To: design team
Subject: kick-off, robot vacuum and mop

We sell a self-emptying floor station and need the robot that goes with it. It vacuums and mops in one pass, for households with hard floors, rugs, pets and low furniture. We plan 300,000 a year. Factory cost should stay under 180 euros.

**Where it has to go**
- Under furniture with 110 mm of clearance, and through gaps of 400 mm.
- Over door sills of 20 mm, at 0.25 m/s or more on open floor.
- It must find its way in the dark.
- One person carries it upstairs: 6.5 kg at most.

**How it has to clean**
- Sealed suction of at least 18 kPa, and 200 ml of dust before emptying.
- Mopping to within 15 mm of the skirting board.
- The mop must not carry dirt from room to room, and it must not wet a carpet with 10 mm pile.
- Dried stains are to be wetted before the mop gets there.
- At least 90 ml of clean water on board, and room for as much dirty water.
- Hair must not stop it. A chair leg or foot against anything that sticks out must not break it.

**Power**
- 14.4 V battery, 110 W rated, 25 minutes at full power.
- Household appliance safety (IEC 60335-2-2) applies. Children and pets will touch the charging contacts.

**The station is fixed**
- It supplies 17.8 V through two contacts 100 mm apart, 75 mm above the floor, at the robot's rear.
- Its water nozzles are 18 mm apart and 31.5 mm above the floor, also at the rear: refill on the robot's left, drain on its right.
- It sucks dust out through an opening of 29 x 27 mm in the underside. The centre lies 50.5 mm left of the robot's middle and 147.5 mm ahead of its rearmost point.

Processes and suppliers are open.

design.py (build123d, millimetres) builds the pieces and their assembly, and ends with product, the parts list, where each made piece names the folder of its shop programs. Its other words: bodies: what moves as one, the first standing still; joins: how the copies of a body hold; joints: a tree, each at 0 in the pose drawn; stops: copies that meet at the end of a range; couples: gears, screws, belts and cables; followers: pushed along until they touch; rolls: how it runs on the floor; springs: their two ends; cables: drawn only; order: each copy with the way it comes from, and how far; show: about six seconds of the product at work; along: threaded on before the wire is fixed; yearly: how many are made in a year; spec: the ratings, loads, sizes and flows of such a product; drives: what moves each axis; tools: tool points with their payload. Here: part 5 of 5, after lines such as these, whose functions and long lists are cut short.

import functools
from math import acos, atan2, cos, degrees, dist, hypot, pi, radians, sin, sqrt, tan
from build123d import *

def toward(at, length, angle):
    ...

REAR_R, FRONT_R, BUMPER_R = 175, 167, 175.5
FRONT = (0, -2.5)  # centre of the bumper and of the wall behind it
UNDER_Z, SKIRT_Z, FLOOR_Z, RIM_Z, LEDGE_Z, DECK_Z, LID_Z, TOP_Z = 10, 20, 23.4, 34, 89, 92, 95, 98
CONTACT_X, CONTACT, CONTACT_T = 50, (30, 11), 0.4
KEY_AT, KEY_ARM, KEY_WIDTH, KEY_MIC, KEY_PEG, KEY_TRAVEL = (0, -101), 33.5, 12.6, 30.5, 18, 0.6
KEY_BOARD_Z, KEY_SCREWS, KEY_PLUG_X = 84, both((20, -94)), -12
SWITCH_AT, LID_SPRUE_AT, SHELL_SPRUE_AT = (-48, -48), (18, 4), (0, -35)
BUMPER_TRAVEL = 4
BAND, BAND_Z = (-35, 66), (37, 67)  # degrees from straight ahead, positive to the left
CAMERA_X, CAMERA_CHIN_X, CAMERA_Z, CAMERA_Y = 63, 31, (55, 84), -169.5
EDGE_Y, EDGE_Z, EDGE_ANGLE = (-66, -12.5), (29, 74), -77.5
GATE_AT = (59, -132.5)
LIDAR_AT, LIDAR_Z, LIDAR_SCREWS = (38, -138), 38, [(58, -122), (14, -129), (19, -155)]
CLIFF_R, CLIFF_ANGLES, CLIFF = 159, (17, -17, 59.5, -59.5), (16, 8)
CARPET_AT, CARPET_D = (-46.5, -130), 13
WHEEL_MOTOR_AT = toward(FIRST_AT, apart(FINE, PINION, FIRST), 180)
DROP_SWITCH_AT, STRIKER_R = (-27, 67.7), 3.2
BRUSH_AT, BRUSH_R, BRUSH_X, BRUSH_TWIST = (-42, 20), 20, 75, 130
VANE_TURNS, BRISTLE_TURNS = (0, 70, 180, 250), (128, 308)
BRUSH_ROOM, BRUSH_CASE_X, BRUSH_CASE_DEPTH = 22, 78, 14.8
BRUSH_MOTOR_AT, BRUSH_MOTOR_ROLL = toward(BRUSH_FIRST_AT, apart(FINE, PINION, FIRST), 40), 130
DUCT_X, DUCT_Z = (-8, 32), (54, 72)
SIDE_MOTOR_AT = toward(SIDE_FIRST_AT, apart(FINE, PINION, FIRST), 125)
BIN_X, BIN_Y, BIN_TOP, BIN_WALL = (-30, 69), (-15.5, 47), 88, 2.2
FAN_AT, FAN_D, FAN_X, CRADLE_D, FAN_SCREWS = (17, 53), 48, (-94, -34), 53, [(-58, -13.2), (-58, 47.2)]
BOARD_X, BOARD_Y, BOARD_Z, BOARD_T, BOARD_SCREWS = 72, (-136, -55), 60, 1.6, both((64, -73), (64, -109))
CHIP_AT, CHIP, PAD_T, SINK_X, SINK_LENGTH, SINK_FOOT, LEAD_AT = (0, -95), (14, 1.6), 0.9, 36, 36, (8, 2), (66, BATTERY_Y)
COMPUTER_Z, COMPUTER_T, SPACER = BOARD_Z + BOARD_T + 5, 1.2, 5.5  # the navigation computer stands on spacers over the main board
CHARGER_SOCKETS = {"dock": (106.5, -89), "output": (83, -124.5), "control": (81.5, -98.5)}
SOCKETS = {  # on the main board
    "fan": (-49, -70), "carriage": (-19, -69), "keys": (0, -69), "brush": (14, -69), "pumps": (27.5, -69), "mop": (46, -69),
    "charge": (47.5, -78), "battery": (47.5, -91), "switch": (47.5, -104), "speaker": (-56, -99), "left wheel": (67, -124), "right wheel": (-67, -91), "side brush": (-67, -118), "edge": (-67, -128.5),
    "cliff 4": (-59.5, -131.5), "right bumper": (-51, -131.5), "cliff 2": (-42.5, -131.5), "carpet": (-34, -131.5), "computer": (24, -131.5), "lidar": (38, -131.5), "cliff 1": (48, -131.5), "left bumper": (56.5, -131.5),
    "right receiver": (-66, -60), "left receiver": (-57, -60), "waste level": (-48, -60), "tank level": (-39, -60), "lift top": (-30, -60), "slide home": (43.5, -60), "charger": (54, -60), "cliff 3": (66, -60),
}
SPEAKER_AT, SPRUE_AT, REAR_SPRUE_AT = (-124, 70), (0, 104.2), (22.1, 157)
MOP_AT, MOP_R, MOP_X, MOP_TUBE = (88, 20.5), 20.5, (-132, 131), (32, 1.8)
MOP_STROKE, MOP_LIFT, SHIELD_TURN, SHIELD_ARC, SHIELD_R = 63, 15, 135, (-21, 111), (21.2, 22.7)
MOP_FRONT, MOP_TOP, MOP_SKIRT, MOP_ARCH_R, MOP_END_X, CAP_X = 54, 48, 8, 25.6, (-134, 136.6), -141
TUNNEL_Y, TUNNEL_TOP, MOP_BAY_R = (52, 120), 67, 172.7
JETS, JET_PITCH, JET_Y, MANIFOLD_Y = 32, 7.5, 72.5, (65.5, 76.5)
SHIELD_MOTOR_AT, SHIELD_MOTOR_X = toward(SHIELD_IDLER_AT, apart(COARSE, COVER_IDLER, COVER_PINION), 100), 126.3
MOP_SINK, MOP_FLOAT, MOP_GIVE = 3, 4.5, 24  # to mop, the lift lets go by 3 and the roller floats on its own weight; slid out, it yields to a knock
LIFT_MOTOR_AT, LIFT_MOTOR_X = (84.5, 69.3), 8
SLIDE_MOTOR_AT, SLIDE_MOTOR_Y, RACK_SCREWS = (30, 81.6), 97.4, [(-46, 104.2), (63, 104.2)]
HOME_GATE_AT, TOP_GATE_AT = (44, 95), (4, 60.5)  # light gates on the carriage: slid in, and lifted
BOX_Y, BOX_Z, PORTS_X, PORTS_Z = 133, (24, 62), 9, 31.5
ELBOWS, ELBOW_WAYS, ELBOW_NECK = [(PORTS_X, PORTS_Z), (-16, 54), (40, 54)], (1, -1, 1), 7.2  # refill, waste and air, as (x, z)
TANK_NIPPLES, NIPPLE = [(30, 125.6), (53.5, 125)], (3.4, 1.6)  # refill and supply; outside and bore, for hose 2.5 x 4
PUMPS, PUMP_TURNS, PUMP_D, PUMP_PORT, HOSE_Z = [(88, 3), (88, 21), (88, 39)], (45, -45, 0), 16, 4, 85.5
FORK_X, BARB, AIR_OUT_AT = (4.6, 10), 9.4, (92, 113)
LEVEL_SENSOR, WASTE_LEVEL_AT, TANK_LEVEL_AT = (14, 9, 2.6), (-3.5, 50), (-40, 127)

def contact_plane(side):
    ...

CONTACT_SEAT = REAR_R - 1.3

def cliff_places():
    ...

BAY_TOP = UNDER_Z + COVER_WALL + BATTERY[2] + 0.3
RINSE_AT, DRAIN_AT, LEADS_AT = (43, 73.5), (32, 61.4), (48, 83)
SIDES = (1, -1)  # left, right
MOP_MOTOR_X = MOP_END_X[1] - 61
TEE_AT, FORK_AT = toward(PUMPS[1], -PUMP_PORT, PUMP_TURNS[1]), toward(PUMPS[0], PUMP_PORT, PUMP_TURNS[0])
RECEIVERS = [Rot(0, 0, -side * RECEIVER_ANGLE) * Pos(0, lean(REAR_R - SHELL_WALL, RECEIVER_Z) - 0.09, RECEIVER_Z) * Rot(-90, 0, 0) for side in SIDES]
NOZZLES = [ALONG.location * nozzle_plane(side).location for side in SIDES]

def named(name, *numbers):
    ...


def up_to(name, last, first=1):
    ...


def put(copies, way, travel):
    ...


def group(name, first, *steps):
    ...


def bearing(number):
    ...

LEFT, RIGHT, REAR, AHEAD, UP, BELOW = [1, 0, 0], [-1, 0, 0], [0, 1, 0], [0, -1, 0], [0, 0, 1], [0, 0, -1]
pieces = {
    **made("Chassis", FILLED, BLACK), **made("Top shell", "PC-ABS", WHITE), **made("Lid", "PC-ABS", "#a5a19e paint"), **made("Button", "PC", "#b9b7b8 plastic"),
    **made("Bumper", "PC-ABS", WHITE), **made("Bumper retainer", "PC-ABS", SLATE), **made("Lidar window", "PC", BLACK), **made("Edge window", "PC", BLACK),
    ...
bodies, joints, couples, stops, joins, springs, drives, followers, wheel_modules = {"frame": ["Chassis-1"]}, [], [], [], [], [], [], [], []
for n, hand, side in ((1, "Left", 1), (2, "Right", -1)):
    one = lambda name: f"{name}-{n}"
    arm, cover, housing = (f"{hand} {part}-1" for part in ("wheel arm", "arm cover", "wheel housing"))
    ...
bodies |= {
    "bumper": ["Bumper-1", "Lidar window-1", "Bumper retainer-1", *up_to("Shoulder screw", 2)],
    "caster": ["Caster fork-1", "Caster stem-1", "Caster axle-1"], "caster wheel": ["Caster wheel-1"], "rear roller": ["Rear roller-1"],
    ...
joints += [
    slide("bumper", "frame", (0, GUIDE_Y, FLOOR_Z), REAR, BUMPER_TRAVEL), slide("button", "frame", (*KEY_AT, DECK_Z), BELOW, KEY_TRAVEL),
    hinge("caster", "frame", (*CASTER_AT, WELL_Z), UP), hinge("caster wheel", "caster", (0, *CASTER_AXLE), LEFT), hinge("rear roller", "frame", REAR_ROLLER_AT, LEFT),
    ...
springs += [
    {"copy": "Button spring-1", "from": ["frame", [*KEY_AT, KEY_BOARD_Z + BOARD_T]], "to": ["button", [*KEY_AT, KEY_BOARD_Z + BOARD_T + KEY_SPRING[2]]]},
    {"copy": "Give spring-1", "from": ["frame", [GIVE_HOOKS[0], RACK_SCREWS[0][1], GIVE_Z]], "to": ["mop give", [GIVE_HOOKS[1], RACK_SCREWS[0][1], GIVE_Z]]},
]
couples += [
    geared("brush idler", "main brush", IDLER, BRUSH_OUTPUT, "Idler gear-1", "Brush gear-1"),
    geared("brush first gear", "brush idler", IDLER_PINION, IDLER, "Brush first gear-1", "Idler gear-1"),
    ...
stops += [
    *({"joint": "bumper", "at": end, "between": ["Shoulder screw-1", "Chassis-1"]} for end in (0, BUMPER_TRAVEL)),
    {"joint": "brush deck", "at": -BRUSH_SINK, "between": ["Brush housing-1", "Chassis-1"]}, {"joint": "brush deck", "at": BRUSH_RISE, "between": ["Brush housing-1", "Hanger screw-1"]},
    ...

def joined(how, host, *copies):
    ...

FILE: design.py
joins += [
    *joined("glue", "Top shell-1", "Edge window-1", "Rear strip-1", *up_to("Lid magnet", 4)), *joined("snap", "Top shell-1", "Main switch-1"),
    *joined("glue", "Lid-1", *up_to("Lid magnet", 8, 5)), *([f"Lid magnet-{n + 4}", f"Lid magnet-{n}", "magnet"] for n in range(1, 5)),
    *joined("glue", "Bumper-1", "Lidar window-1"), *joined("weld", "Bumper-1", "Bumper retainer-1"),
    *joined("press", "Chassis-1", "Pump holder-1", "Spring pin-1"), *joined("glue", "Chassis-1", "Speaker-1", "Battery plug-1", "Battery pad-1", "Level sensor-1", "Carpet sensor-1", *up_to("Cliff sensor", 4), *up_to("Bumper light gate", 2)),
    *joined("glue", "Camera bezel-1", "Camera window-1", *up_to("Jet nozzle", 2)),
    *joined("glue", "Edge window-1", "Edge sensor-1"), *joined("glue", "Rear strip-1", *up_to("Charging contact", 2), *up_to("Dock receiver", 2)),
    *joined("press", "Rear cover-1", "Roller pin-1"), *joined("press", "Caster fork-1", "Caster stem-1", "Caster axle-1"),
    *joined("press", "Brush gear case-1", *named("Gear pin", 7, 8)), *joined("glue", "Brush gear cover-1", "Bearing outer ring-5"), *joined("press", "Brush gear-1", "Bearing inner ring-5"),
    *joined("press", "Brush motor shaft-1", "Brush pinion-1"), *joined("press", "Brush bearing cap-1", "Bearing outer ring-6"), *joined("press", "Brush plug-1", "Bearing inner ring-6", "Brush core-1"),
    *joined("overmould", "Brush core-1", "Brush vanes-1"), *joined("glue", "Brush core-1", *up_to("Bristle strip", 2)),
    *joined("snap", "Brush housing-1", "Brush guard-1"), *joined("glue", "Brush housing-1", "Duct seal-1"), *joined("glue", "Brush guard-1", "Brush lip-1", *up_to("Pile strip", 2)),
    *joined("press", "Side gear case-1", *up_to("Long gear pin", 2)), *joined("press", "Side gear cover-1", "Spindle bush-1"), *joined("press", "Side brush motor shaft-1", "Motor pinion-3"),
    *joined("press", "Side spindle-1", "Side gear-1", "Side brush coupling-1"), ["Side brush-1", "Outer tuft-1", "overmould"], ["Side brush-1", "Inner tuft-1", "overmould"],
    ["Dust bin-1", "Chassis-1", "rests"], *joined("snap", "Dust bin-1", "Bin lid-1"), *joined("glue", "Filter-1", "Filter seal-1"),
    *joined("glue", "Dust bin-1", "Bin flap-1"),  # along its front edge only, so that it hinges there
    *joined("press", "Fan cradle-1", "Suction fan-1"), *joined("glue", "Right wheel housing-1", "Silencer-1"),
    *joined("weld", "Mop housing-1", "Rinse manifold-1"), *joined("snap", "Mop housing-1", "End cap catch-1", "Drain tray-1"), *joined("press", "Mop housing-1", "Strainer-1"), *joined("glue", "Mop housing-1", "Housing tab-1"),
    *joined("press", "Mop end cap-1", "Bearing outer ring-7"), *joined("glue", "Mop end cap-1", "End cap catch-1", "End cap disc-1", "Felt pad-1"),
    *joined("glue", "Mop tube-1", "Mop cloth-1", "Mop plug-1", "Mop drive socket-1"), *joined("press", "Mop plug-1", "Bearing inner ring-7"), *joined("glue", "Mop motor shaft-1", "Mop drive dog-1"),
    *joined("glue", "Mop carriage-1", *up_to("Mop light gate", 2)),
    *([pinion, f"Micro gear motor shaft-{n}", "press"] for n, pinion in enumerate(("Rack pinion-1", "Rack pinion-2", "Cover pinion-1"), 1)),
    *joined("glue", "Navigation computer-1", "Thermal pad-1"),  # by the pad's own tack
    *joined("weld", "Clean tank-1", "Tank lid-1"), *joined("glue", "Clean tank-1", "Level sensor-2"), *joined("glue", "Tank lid-1", "Vent patch-1"), *joined("glue", "Chassis-1", "Refill elbow-1", *up_to("Hose elbow", 2)),
    *joined("glue", "Waste box lid-1", "Waste box seal-1"), *joined("press", "Waste box-1", "Waste box seal-1"), *joined("glue", "Waste box-1", "Drain valve-1", "Float valve-1"), *joined("snap", "Chassis-1", "Waste box-1"),
    *joined("press", "Rinse pump-1", "Hose tee-1"), *joined("press", "Jet pump-1", "Hose fork-1"),
    *joined("press", "Pump holder-1", "Jet pump-1", "Rinse pump-1", "Air pump-1"),
]

micro = lambda n: [f"Micro gear motor-{n}", f"Micro gear motor shaft-{n}"]
drives += [
    {"joint": "main brush", "by": ["Brush motor-1", "Brush motor shaft-1"], "rated": 0.1, "peak": 0.22, "speed": 7200},
    {"joint": "side brush", "by": ["Side brush motor-1", "Side brush motor shaft-1"], "rated": 0.03, "peak": 0.1, "speed": 1200},
    {"joint": "mop roller", "by": ["Mop motor-1", "Mop motor shaft-1"], "rated": 0.3, "peak": 0.6, "speed": 1320},
    {"joint": "mop slide", "by": micro(1), "rated": 15, "peak": 40, "speed": 26},
    {"joint": "mop lift", "by": micro(2), "rated": 15, "peak": 40, "speed": 13},
    {"joint": "carpet cover", "by": micro(3), "rated": 0.06, "peak": 0.15, "speed": 126},
    {"joint": "lidar", "by": ["Lidar-1", "Lidar head-1"], "rated": 0.002, "peak": 0.004, "speed": 2160},
    {"joint": "fan", "by": ["Suction fan-1", "Fan impeller-1"], "rated": 0.007, "peak": 0.01, "speed": 480000},
]

EDGE_WAY = [*toward((0, 0), 1, EDGE_ANGLE - 90), 0]

order = [
    *wheel_modules,
    group("brush gear cover", "Brush gear cover-1", put(bearing(5), RIGHT, 15)),
    group(
        "brush drive", "Brush gear case-1", put(named("Gear pin", 7, 8), LEFT, 15), put(["Brush motor-1", "Brush motor shaft-1"], RIGHT, 15), put(named("Motor screw", 5, 6), LEFT, 15),
        put("Brush pinion-1", LEFT, 15), put("Brush first gear-1", LEFT, 15), put("Brush gear-1", LEFT, 20), put("Idler gear-1", LEFT, 15), put("@brush gear cover", LEFT, 20), put(named("Case screw", 7, 8), LEFT, 20),
    ),
    group("brush module", "Brush housing-1", put("@brush drive", LEFT, 45), put(named("Case screw", 11, 12), LEFT, 25), put("Duct seal-1", REAR, 15)),
    group("brush guard", "Brush guard-1", put("Brush lip-1", BELOW, 15), put(up_to("Pile strip", 2), BELOW, 10)),
    group("side spindle", "Side spindle-1", put("Side gear-1", UP, 10)),
    group("side gear cover", "Side gear cover-1", put("Spindle bush-1", BELOW, 15), put("@side spindle", UP, 45), put("Side brush coupling-1", BELOW, 25)),
    group(
        "side drive", "Side gear case-1", put(up_to("Long gear pin", 2), BELOW, 20), put(["Side brush motor-1", "Side brush motor shaft-1"], UP, 15), put(named("Motor screw", 7, 8), BELOW, 20),
        put("Motor pinion-3", BELOW, 20), put("First gear-3", BELOW, 20), put("First gear-4", BELOW, 20), put("@side gear cover", BELOW, 25), put(named("Case screw", 9, 10), BELOW, 50),
    ),
    group("caster", "Caster fork-1", put("Caster wheel-1", BELOW, 25), put("Caster axle-1", LEFT, 40)),
    group("fan", ["Suction fan-1", "Fan impeller-1"], put("Fan cradle-1", LEFT, 45)),
    group("pumps", "Pump holder-1", put(["Jet pump-1", "Rinse pump-1", "Air pump-1"], UP, 20), put(["Hose tee-1", "Hose fork-1"], UP, 10)),
    group(
        "carriage", "Mop carriage-1", put(micro(1), AHEAD, 14), put(up_to("Micro screw", 2), REAR, 15), put("Rack pinion-1", REAR, 15),
        {"put": micro(2), "path": [[-13, 0, 0], [0, 0, -20]]}, put(named("Micro screw", 3, 4), LEFT, 60), put("Lift rack-1", BELOW, 30), put("Rack pinion-2", LEFT, 55),
        put("Mop light gate-1", UP, 15), put("Mop light gate-2", BELOW, 15), put(up_to("Guide rod", 2), RIGHT, 180),
    ),
    group("mop drive", "Mop drive end-1", put(["Mop motor-1", "Mop motor shaft-1"], LEFT, 80), put(named("Motor screw", 9, 10), RIGHT, 20), put("Mop drive dog-1", RIGHT, 15), put("Cover idler-1", RIGHT, 90)),
    group(
        "mop housing", "Mop housing-1", put("Rinse manifold-1", BELOW, 45), put("Housing tab-1", REAR, 10), {"put": micro(3), "path": [[-13, 0, 0], [0, 0, 20]]}, put(named("Micro screw", 5, 6), LEFT, 20),
        put("Carpet cover-1", LEFT, 280), put("Cover pinion-1", LEFT, 15), put("@mop drive", LEFT, 85), put(up_to("Drive end screw", 3), LEFT, 20),
    ),
    group("computer", "Navigation computer-1", put("Thermal pad-1", UP, 10)),
    group("clean tank", "Clean tank-1", put("Tank lid-1", UP, 10), put("Vent patch-1", UP, 5), put("Level sensor-2", BELOW, 10)),
    group("camera", "Camera bezel-1", put("Camera-1", REAR, 25), put(up_to("Deck screw", 2), REAR, 25), put("Camera window-1", AHEAD, 10), *({"put": [f"Jet nozzle-{n}"], "path": [list(Plane(place).z_dir * 5.5), [0, -20, 0]]} for n, place in enumerate(NOZZLES, 1))),
    group("edge sensor", "Edge window-1", put("Edge sensor-1", [-v for v in EDGE_WAY], 15)),
    group("rear strip", "Rear strip-1", *({"put": [f"Charging contact-{n}"], "path": [[0, 1.6, 0], list(contact_plane(side).z_dir * 10)]} for n, side in enumerate(SIDES, 1)), put(up_to("Dock receiver", 2), AHEAD, 25)),
    group(
        "top shell", "Top shell-1", put(up_to("Lid magnet", 4), UP, 10), put("Main switch-1", UP, 25), put("Button-1", BELOW, 80), put("Button spring-1", BELOW, 80), put("Key board-1", BELOW, 75), put(named("Deck screw", 5, 6), BELOW, 75),
        put("@camera", BELOW, 70), put(named("Deck screw", 3, 4), BELOW, 70), put("@edge sensor", EDGE_WAY, 20), put("@rear strip", BELOW, 75),
    ),
    group("bumper", "Bumper-1", put("Lidar window-1", [*toward((0, 0), 1, sum(BAND) / 2 - 90), 0], 75), put("Bumper retainer-1", REAR, 180)),
    group("rear cover", "Rear cover-1", put("Rear roller-1", BELOW, 20), put("Roller pin-1", LEFT, 40)),
    group("bearing cap", "Brush bearing cap-1", put(bearing(6), LEFT, 10)),
    group("main brush", "Brush core-1", *(put(f"Bristle strip-{n}", [0, *toward((0, 0), 1, turn + BRUSH_TWIST / 2)], 30) for n, turn in enumerate(BRISTLE_TURNS, 1)), {"put": ["Brush vanes-1"], "in_place": "poured"}, put("Brush plug-1", RIGHT, 15), put("@bearing cap", RIGHT, 12)),
    group("side brush", ["Outer tuft-1", "Inner tuft-1"], {"put": ["Side brush-1"], "in_place": "poured"}),
    group("end cap", "Mop end cap-1", put(bearing(7), LEFT, 15), put("End cap catch-1", LEFT, 20), put("End cap disc-1", RIGHT, 10), put("Felt pad-1", RIGHT, 10)),
    group("mop roller", "Mop tube-1", put("Mop drive socket-1", LEFT, 80), put("Mop plug-1", RIGHT, 15), put("Mop cloth-1", LEFT, 270), put("@end cap", RIGHT, 30)),
    group("waste box lid", "Waste box lid-1", put("Waste box seal-1", BELOW, 10)),
    group("waste box", "Waste box-1", put("Drain valve-1", REAR, 20), put(["Float valve-1", "Float ball-1"], UP, 25), put("@waste box lid", UP, 10)),
    group("filter", "Filter-1", put("Filter seal-1", RIGHT, 10)),
    group("dust bin", "Dust bin-1", put("Bin flap-1", BELOW, 10), put("@filter", UP, 70), put("Bin lid-1", UP, 15)),
    group("lid", "Lid-1", put(up_to("Lid magnet", 8, 5), BELOW, 10)),
    {"put": ["Chassis-1"]},
    put("@caster", BELOW, 30), put("Caster stem-1", UP, 60), put(up_to("Bumper light gate", 2), UP, 65), put(["Refill elbow-1", *up_to("Hose elbow", 2)], UP, 65), put("Level sensor-1", UP, 45),
    put(["Battery plug-1", "Battery pad-1"], BELOW, 45), put([*up_to("Cliff sensor", 4), "Carpet sensor-1"], BELOW, 30), put("Speaker-1", UP, 20),
    put("@left wheel module", UP, 90), put("@right wheel module", UP, 90), put("@brush module", UP, 90), put(up_to("Hanger screw", 4), UP, 70), put("@side drive", UP, 70), put(up_to("Module screw", 8), UP, 70),
    put("@pumps", UP, 65), put("@fan", UP, 65), put("Fan clamp-1", UP, 25), put(named("Module screw", 9, 10), UP, 30),
    put(["Lidar-1", "Lidar head-1"], UP, 60), put(up_to("Lidar screw", 3), UP, 60),
    put("Spring pin-1", UP, 25), put("Slide rack-1", UP, 20), put(up_to("Rack screw", 2), UP, 25), put("Give spring-1", UP, 15), put("@carriage", UP, 40),
    {"put": ["@mop housing"], "path": [[8, 0, 0], [0, 0, -85]]}, put(up_to("Lift screw", 2), BELOW, 90),  # its hook slides over the toe of the lift's rack
    put("Scraper-1", BELOW, 30), put(up_to("Scraper screw", 3), BELOW, 35), put("Strainer-1", BELOW, 25), put("Drain tray-1", BELOW, 30),
    put("@clean tank", UP, 30), put(named("Module screw", 11, 12), UP, 25), put(["Main board-1", "Charger board-1"], UP, 35), put(up_to("Board screw", 7), UP, 40),
    put("@computer", UP, 35), put("Heat sink-1", UP, 30), put(up_to("Sink screw", 2), UP, 40), put(up_to("Bumper spring", 2), UP, 70),
    put("@top shell", UP, 80),  # all else is wired by now; the shell's own leads and hoses are plugged in while it hangs at this height
    put(up_to("Shell screw", 6), UP, 45), put("@bumper", AHEAD, 190), put(up_to("Shoulder screw", 2), BELOW, 30),
    put("Battery-1", BELOW, 55), put("Bottom cover-1", BELOW, 30), put("@rear cover", BELOW, 25),
    put([*up_to("Cover screw", 10), *up_to("Bay screw", 2)], BELOW, 30), put("Service cover-1", BELOW, 15), put(up_to("Service screw", 2), BELOW, 20),
    {"put": ["@main brush"], "path": [[-5.2, 0, 0], [0, 0, -45]]}, put("@brush guard", BELOW, 20), put("@side brush", BELOW, 30), put("Side brush screw-1", BELOW, 25),
    put("@mop roller", RIGHT, 320), put("@waste box", REAR, 50), put("@dust bin", UP, 80), put("@lid", UP, 15),
]


def routed(diameter, finish, *corners):
    """A cable or hose by the corners of its way, each rounded to a little over three diameters. A corner on a moving link is (link, x, y, z)."""
    links = [corner[0] if len(corner) == 4 else "frame" for corner in corners]
    points = [Vector(corner[-3:]) for corner in corners]
    ways = [(b - a).normalized() for a, b in zip(points, points[1:])]
    through = [(links[0], points[0], ways[0])]
    for link, corner, before, after in zip(links[1:], points[1:], ways, ways[1:]):
        reach = 3.2 * diameter * tan(radians(before.get_angle(after)) / 2)
        through += [(link, corner - before * reach, before), (link, corner + after * reach, after)]
    through += [(links[-1], points[-1], ways[-1])]
    return {"d": diameter, "finish": finish + " rubber", "through": [[link, [round(v, 2) for v in at], [round(v, 3) for v in way]] for link, at, way in through]}

def socket(name, top, x=0, y=0):
    """The last two corners of a lead that comes down from this height into a socket of the main board or the charger."""
    middle = (SOCKETS | CHARGER_SOCKETS)[name]
    at = middle[0] + x, middle[1] + y
    return (*at, top), (*at, BOARD_Z + BOARD_T)


def computer_socket(x, top):
    at = CHIP_AT[0] + x, CHIP_AT[1] - 21.5
    return (*at, top), (*at, COMPUTER_Z + COMPUTER_T + 3)


def on(link, *corners):
    return [(link, *corner) for corner in corners]


def nozzle_tail(place):
    return [tuple((place * Pos(0, 0, depth)).position) for depth in (-28, -7)]


def cliff_lead(number):
    return tuple((cliff_places()[number] * Pos(0, CLIFF[1] / 2, 26)).position)


def contact_tab(side, end):
    return tuple((contact_plane(side).location * Pos(end * (CONTACT[0] / 2 - 0.6), 0, CONTACT_SEAT - 5)).position)


def receiver_lead(number):
    return tuple((RECEIVERS[number] * Pos(-5, 0, -3)).position)


def brush_terminal(way):
    return BRUSH_CASE_X - 40.3, *toward(BRUSH_MOTOR_AT, way * 10.85, BRUSH_MOTOR_ROLL)


def pump_port(number, way):
    at = toward(PUMPS[number], PUMP_PORT * way, PUMP_TURNS[number])
    return (*at, HOSE_Z), (*at, FLOOR_Z + 48)


def pump_lead(k):
    """Each pump has a red and a blue lead."""
    (x, y), z = PUMPS[k // 2], 50 - 1.5 * k
    return routed(1.1, ("red", "blue")[k % 2], (x - PUMP_D / 2, y, z), (73.8, y, z), (73.8, -7.5 - 1.2 * k, z), (73.8, -7.5 - 1.2 * k, 82), (58, -28 - 1.2 * k, 86), (35 - 2 * k, -56, 85), *socket("pumps", 77, 5 - 2 * k))


def barb(number):
    x, z = ELBOWS[number]
    return x + 7.5 * ELBOW_WAYS[number], BOX_Y - 6.2, z


def right_lane(k):
    """The way of the thin leads from the rear to the main board, over the right wheel."""
    return (-113, 121.5, 73 + 1.5 * k), (-131.5, 103.5, 74 + 1.5 * k), (-142 - 1.3 * k, 66, 79), (-131 - 1.3 * k, 30, 83), (-123 - 1.3 * k, -48 - 1.3 * k, 83)


# Rails. Pack: 14.4 V (12 to 16.8), 8 A at most, from the battery through its plug, a 10 A fuse and the main switch.
# Charge: the dock's 17.8 V reach the charger board at "dock". Its buck stage regulates to 2 A and 16.8 V and ends the charge at 0.2 A; for the three-minute boosts between rooms
# the controller may ask for 10 A. It is off unless the controller enables it, and it runs only between 0 and 43 deg C at the pack's thermistor. Fuses lie at its input and at "charge";
# two MOSFETs keep the pack off the bare contacts. "control" to "charger" carries enable, boost, status and the thermistor, and the dock's voltage, which tells the controller that it has docked and wakes it on a flat pack.
# 5 V 1.5 A from a step-down converter: lidar, edge sensor, loudspeaker amplifier. 3.3 V 0.6 A from a regulator: controller, radio, encoders, small sensors, key board.
# The navigation computer takes 3 W from the pack's rail at "computer", with its serial port; it feeds and reads the camera.
# Motor, its driver on the pack's rail, its socket: wheels 1 A peak each, a DRV8871 each, "left wheel" and "right wheel", with encoder and drop switch;
# main brush 2.7 A, DRV8871, "brush", and side brush 0.3 A, DRV8871, "side brush", each with a shunt by which the controller finds a jam and stops or reverses it;
# mop roller 1.6 A and carpet cover 0.16 A, a DRV8871 each, "mop", with their encoders; slide and lift 0.16 A, a DRV8871 each, "carriage", with their encoders;
# fan 4.5 A, its own driver, "fan"; three pumps 0.25 A, a MOSFET each, "pumps". Each bridge's current limit sets its drive's peak torque; motors and pumps of 12 V are pulsed down to it.
# Inputs: lidar on a serial port, edge sensor on I2C, button and microphones at "keys"; each cliff, carpet, bumper, level and docking sensor and each light gate of the mop has a socket of its own.
# There are no brakes and no stop button: the main switch cuts all drives.
cables = [
    *(routed(2.2, colour, (LEAD_AT[0], LEAD_AT[1] + y, BAY_TOP + 5), (LEAD_AT[0], LEAD_AT[1] + y, 82), *socket("battery", 82, y=y)) for colour, y in (("red", -4), ("black", 4))),
    routed(1, "yellow", (*LEAD_AT, BAY_TOP + 5), (*LEAD_AT, 82), *socket("battery", 82)),  # thermistor
    # The leads of switch, key board and camera each lie in a loop, so that they reach their sockets from the raised shell
    *(routed(2, "red", (SWITCH_AT[0] + 2.5 * way, SWITCH_AT[1] + 1.8, 75.5), (SWITCH_AT[0] + 2.5 * way, -32 + 1.2 * way, 75.5), (-82 - 1.2 * way, -32 + 1.2 * way, 72), (-82 - 1.2 * way, -58, 72), (-42, -82 - 1.2 * way, 81.6), (20, -104 - 2.5 * way, 81.6), *socket("switch", 81.6, y=-2.5 * way)) for way in SIDES),
    routed(2.6, "grey", (KEY_PLUG_X, KEY_AT[1] + 33, KEY_BOARD_Z - 0.8), (KEY_PLUG_X, -47, KEY_BOARD_Z - 0.8), (KEY_PLUG_X, -47, 55), (20, -47, 55), (20, -47, 81), (3, -51, 79), *socket("keys", 76)),
    routed(1.6, "grey", (0, CAMERA_Y + 15.5, 67), (0, -143, 67), (-4, -143, 50), (-34, -143, 50), (-34, -143, 74), (-22, -126, 79), *computer_socket(-8, 79)),
    routed(1.6, "grey", *computer_socket(22, 79)[::-1], *socket("computer", 79)),
    routed(2, "red", contact_tab(1, -1), (80, 146, 75), (98, 137, 76), (122, 114, 78), (144, 66, 84), (138, 30, 85), (134, -62, 85), *socket("dock", 79, 2)),
    routed(2, "black", contact_tab(-1, -1), (-20, 166, 70), (20, 166, 70), (58, 157, 70), (80, 146, 70), (98, 137, 71), (122, 114, 74), (144, 66, 80), (138, 30, 82), (132, -60, 82), *socket("dock", 77, -2)),
    *(routed(2, colour, *socket("output", 76 + 1.2 * way, y=2 * way)[::-1], (70, -111 + 3 * way, 76 + 1.2 * way), (56, -104, 72.5 + 1.2 * way), (56, -92, 72.5 + 1.2 * way), *socket("charge", 78, y=2 * way)) for colour, way in (("red", -1), ("black", 1))),
    routed(1.6, "grey", *socket("control", 72)[::-1], (72, -84, 72), (71, -70, 72), *socket("charger", 72)),
    routed(3, "black", (FAN_X[0] + 5.2, FAN_AT[0] - 20, FAN_AT[1]), (FAN_X[0] + 5.2, -18, FAN_AT[1]), (-66, -46, 78), *socket("fan", 78)),
    routed(2.4, "black", *on("left suspension", (97.6, WHEEL_MOTOR_AT[0], 58.8), (97.6, WHEEL_MOTOR_AT[0], 64)), (97.6, -44, 80), (97.6, -72, 76), (86, -112, 81), *socket("left wheel", 81, y=2)),
    routed(2.4, "black", *on("right suspension", (-97.6, WHEEL_MOTOR_AT[0], 58.8), (-97.6, WHEEL_MOTOR_AT[0], 64)), (-97.6, -44, 79), (-94, -66, 79), (-68, -67, 79), *socket("right wheel", 79, y=2)),
    *(routed(1.1, "white", (141.3, DROP_SWITCH_AT[0] + y, 72.8), (146, DROP_SWITCH_AT[0] + y, 72.8), (146, DROP_SWITCH_AT[0] + y, 80), (132, y - 78, 79), (92, y - 128, 79), *socket("left wheel", 79, y=y - 6)) for y in (-1, 1)),
    *(routed(1.1, "white", (-141.3, DROP_SWITCH_AT[0] + y, 72.8), (-146, DROP_SWITCH_AT[0] + y, 72.8), (-146, DROP_SWITCH_AT[0] + y, 81), (-112, y - 110, 81), *socket("right wheel", 81, y=y - 6)) for y in (-1, 1)),
    routed(1.4, "red", *on("brush deck", brush_terminal(1), (30, *brush_terminal(1)[1:])), (27, -52, 66), (18, -58, 75), *socket("brush", 75, 1.25)),
    routed(1.4, "black", *on("brush deck", brush_terminal(-1), (36.5, -33, 56), (36.5, -42, 57)), (25, -54, 60), (12, -58, 75), *socket("brush", 75, -1.25)),
    routed(1.2, "red", (*toward(SIDE_MOTOR_AT, 9.2, 35), 85.4), (-86, -102, 85.4), *socket("side brush", 80, y=1)),
    routed(1.2, "black", (*toward(SIDE_MOTOR_AT, 9.2, 215), 85.4), (-98, -110, 85.4), *socket("side brush", 80, y=-1)),
    *(pump_lead(k) for k in range(2 * len(PUMPS))),
    routed(2.6, "black", *on("mop slide", (SLIDE_MOTOR_AT[0] - 6, 71.4, SLIDE_MOTOR_AT[1]), (12, 67.5, SLIDE_MOTOR_AT[1]), (-8, 67.5, SLIDE_MOTOR_AT[1])), (-122, 78, 84), (-112, -21, 84), (-26, -24, 81), *socket("carriage", 77, -4)),
    routed(2.6, "black", *on("mop slide", (LIFT_MOTOR_X - 29, *LIFT_MOTOR_AT), (-39, *LIFT_MOTOR_AT)), (-128, 86, 82), (-116, -24, 81), (-21, -27, 78), *socket("carriage", 75, 2)),
    routed(1.2, "white", *on("mop slide", (TOP_GATE_AT[0] - 5, TOP_GATE_AT[1], 73), (-8, TOP_GATE_AT[1], 72.5), (-16, 53, 72), (-42, 53, 72)), (-122, 60, 77), (-109, 36, 80), (-108, -18, 80), (-32, -20, 76), *socket("lift top", 74)),
    routed(1.2, "white", *on("mop slide", (HOME_GATE_AT[0] + 2.5, HOME_GATE_AT[1] - 3, 80.5), (60, HOME_GATE_AT[1] - 3, 80.5)), (132, 92, 82), (132, 30, 81), (116, -58, 81), *socket("slide home", 82)),
    routed(3, "black", *on("mop float", (MOP_MOTOR_X + 58, *MOP_AT), (143, *MOP_AT), (143, 88, 46), (138, 101.5, 46.8), (118, 108, 43), (66, 106, 44), (50.5, 85, 53)), ("mop slide", 50.5, 85, 82), (128, 92, 82), (128, 30, 81), (112, -65, 81), *socket("mop", 80, 4)),
    routed(2.6, "black", *on("mop float", (SHIELD_MOTOR_X - 29, *SHIELD_MOTOR_AT), (88, *SHIELD_MOTOR_AT), (70, 81, 50.5), (45, 81, 50.5)), ("mop slide", 45, 81, 82.5), (125, 88, 80.5), (125, 31, 81), (109, -62, 81), *socket("mop", 83, -4)),
    routed(1.6, "grey", (*toward(LIDAR_AT, 19, 10), LIDAR_Z), (75, -131, LIDAR_Z), (75, -122, 46), (75, -122, 75), *socket("lidar", 75)),
    routed(1.6, "grey", (*toward(FRONT, FRONT_R - 5, EDGE_ANGLE - 90), 55), (-152, -36.2, 55), (-150, -36.2, 74), (-146, -70, 74), (-119, -110, 74), *socket("edge", 74)),
    routed(1.2, "white", cliff_lead(0), (45, -118.4, 26), (76.2, -118.4, 26), (76.2, -118.4, 72), *socket("cliff 1", 72)),
    routed(1.2, "white", cliff_lead(1), (-42.5, -140.5, 26), (-42.5, -140.5, 71), *socket("cliff 2", 71)),
    routed(1.2, "white", cliff_lead(2), (126, -84, 28), (98, -79, 42), (92, -76, 68), (86, -62, 70), *socket("cliff 3", 70)),
    routed(1.2, "white", cliff_lead(3), (-128, -79, 27), (-128, -84, 71), (-110, -118, 71), (-74, -140, 73), *socket("cliff 4", 73)),
    routed(1.2, "white", (GATE_AT[0] - 5, GATE_AT[1], 28), (48, GATE_AT[1], 28), (48, -116.4, 28), (74, -116.4, 28), (74, -116.4, 70), *socket("left bumper", 70)),
    routed(1.2, "white", (5 - GATE_AT[0], GATE_AT[1], 29), (-49, GATE_AT[1], 29), (-51, -140.5, 42), (-51, -140.5, 71), *socket("right bumper", 71)),
    routed(1.2, "white", (*CARPET_AT, SKIRT_Z + 6), (*CARPET_AT, 36), (-38, -140.5, 46), (-38, -140.5, 71), *socket("carpet", 71)),
    routed(1.2, "white", (WASTE_LEVEL_AT[0] - LEVEL_SENSOR[0] / 2, BOX_Y - 4.6, WASTE_LEVEL_AT[1] - 2), (-30, 124, 48), (-86, 123.6, 48), (-86, 123.6, 63), (-86, 119.5, 73), *right_lane(0), *socket("waste level", 83)),
    routed(1.2, "white", (TANK_LEVEL_AT[0] - LEVEL_SENSOR[0] / 2, TANK_LEVEL_AT[1], TUNNEL_TOP - 1.5), (-60, 123.6, 64), (-78, 123.6, 64), (-84, 123, 70), (-90, 119, 74.5), *right_lane(1), *socket("tank level", 85)),
    routed(1.2, "white", receiver_lead(0), (0, 167, 81), (-22, 165, 81), (-58, 156.5, 81), (-80, 146, 80), (-98, 137, 79), *right_lane(2), *socket("left receiver", 81)),
    routed(1.2, "white", receiver_lead(1), (-32, 163.2, 78.5), (-58, 156.5, 78.5), (-80, 146, 77), (-98, 137, 77), *right_lane(3), *socket("right receiver", 79)),
    *(routed(1.1, "green", (SPEAKER_AT[0] + way, SPEAKER_AT[1] - 8, TUNNEL_TOP + 4.6), (way - 124, 56, 72), (way - 122, 46, 80), (way - 120, way - 58, 80), (-64, way - 64, 76), *socket("speaker", 76, y=way)) for way in SIDES),
    routed(4, "white", barb(0), (TANK_NIPPLES[0][0], TANK_NIPPLES[0][1], PORTS_Z), (*TANK_NIPPLES[0], TUNNEL_TOP - 5)),
    routed(4, "white", ("mop float", *DRAIN_AT, MOP_TOP + 8), *on("mop slide", (*DRAIN_AT, 84.5), (4, 53, 84.5), (-34, 53, 85.5)), (-81, 70, 86.2), (-81, 127, 86.2), (-81, 127, ELBOWS[1][1]), barb(1)),
    routed(4, "white", barb(2), (54, 130.3, ELBOWS[2][1]), (84, 130.3, ELBOWS[2][1]), (84, 130.3, HOSE_Z), *pump_port(2, -1)),
    routed(4, "white", *pump_port(2, 1)[::-1], (*AIR_OUT_AT, HOSE_Z), (*AIR_OUT_AT, TUNNEL_TOP + 5)),
    routed(4, "white", (*TANK_NIPPLES[1], TUNNEL_TOP - 5), (*TANK_NIPPLES[1], 46), (79.5, 125, 46), (79.5, 125, HOSE_Z), (79.5, 48, HOSE_Z), (TEE_AT[0], 37.5, HOSE_Z), (TEE_AT[0], TEE_AT[1] + BARB, HOSE_Z)),
    routed(4, "white", (TEE_AT[0], TEE_AT[1] - BARB, HOSE_Z), *pump_port(0, -1)),
    routed(4, "white", ("mop float", *RINSE_AT, MOP_TOP + 8), *on("mop slide", (*RINSE_AT, 84.5), (60, 75.5, 84.5)), (76, 78, 80.5), (120, 83, 80.5), (120, 46, HOSE_Z), *pump_port(1, 1)),
    routed(4, "white", (FORK_AT[0] + FORK_X[1], FORK_AT[1] - BARB, HOSE_Z), (FORK_AT[0] + FORK_X[1], -104, HOSE_Z), *nozzle_tail(NOZZLES[0])),
    routed(4, "white", (FORK_AT[0] + FORK_X[0], FORK_AT[1] - BARB, HOSE_Z), (FORK_AT[0] + FORK_X[0], -96, HOSE_Z), (60, -125, HOSE_Z - 1), (-18, -125, HOSE_Z - 1), *nozzle_tail(NOZZLES[1])),
]

product = {
    "name": "Robot vacuum and mop with a sliding roller",
    "yearly": 300000,
    "pieces": pieces,
    "bodies": bodies,
    "joins": joins,
    "joints": joints,
    "stops": stops,
    "couples": couples,
    "followers": followers,
    "springs": springs,
    "drives": drives,
    "rolls": {"along": AHEAD, "wheels": [["left wheel", "Tyre-1"], ["right wheel", "Tyre-2"], ["caster wheel", "Caster wheel-1"]]},
    "tools": [{"on": "Mop cloth-1", "at": [0, MOP_AT[0], 0], "payload_kg": 0.15}],  # the water that the roller holds
    "cables": cables,
    "order": order,
    "show": [
        {"move": {"roll": 120, "main brush": 1080, "side brush": 720, "mop roller": 540, "lidar": 540, "fan": 1440, "mop lift": -MOP_SINK, "mop float": MOP_SINK}, "seconds": 1.5, "steady": True},
        {"move": {"roll": 240, "main brush": 2160, "side brush": 1440, "mop roller": 1080, "lidar": 1080, "fan": 2880, "mop slide": MOP_STROKE}, "seconds": 1.5, "steady": True},
        {"move": {"roll": 270, "main brush": 2430, "side brush": 1620, "mop roller": 1200, "lidar": 1200, "fan": 3240, "mop give": MOP_GIVE / 2}, "seconds": 0.4, "steady": True},
        {"move": {"roll": 330, "main brush": 2880, "side brush": 1980, "mop roller": 1440, "lidar": 1440, "fan": 3960, "mop give": 0, "mop slide": 0, "mop lift": 0, "mop float": 0}, "seconds": 1, "steady": True},
        {"move": {"roll": 380, "main brush": 3420, "side brush": 2340, "lidar": 1800, "fan": 4680, "mop lift": MOP_LIFT}, "seconds": 0.8, "steady": True},
        {"move": {"roll": 450, "main brush": 4140, "side brush": 2880, "lidar": 2160, "fan": 5760, "carpet cover": SHIELD_TURN, "bumper": BUMPER_TRAVEL}, "seconds": 1, "steady": True},
    ],
    "spec": {
        "size": [351, 353, 98], "grams": 5500, "volts": 14.4, "watts": 110,
        "flows": [
            {"of": "air", "in": [sum(DUCT_X) / 2, BRUSH_AT[0], BRUSH_AT[1] + BRUSH_ROOM + 1], "out": [sum(DUCT_X) / 2, sum(BIN_Y) / 2, DUCT_Z[0]], "bore": 12},
            {"of": "water", "in": [*TANK_NIPPLES[0], TUNNEL_TOP - 4], "out": [*TANK_NIPPLES[1], TUNNEL_TOP - 4], "bore": 1.2},
            {"of": "water", "in": [*RINSE_AT, MOP_TOP + 7], "out": [JET_PITCH / 2, JET_Y, MOP_TOP - 7.8], "bore": 0.6},
        ],
    },
}
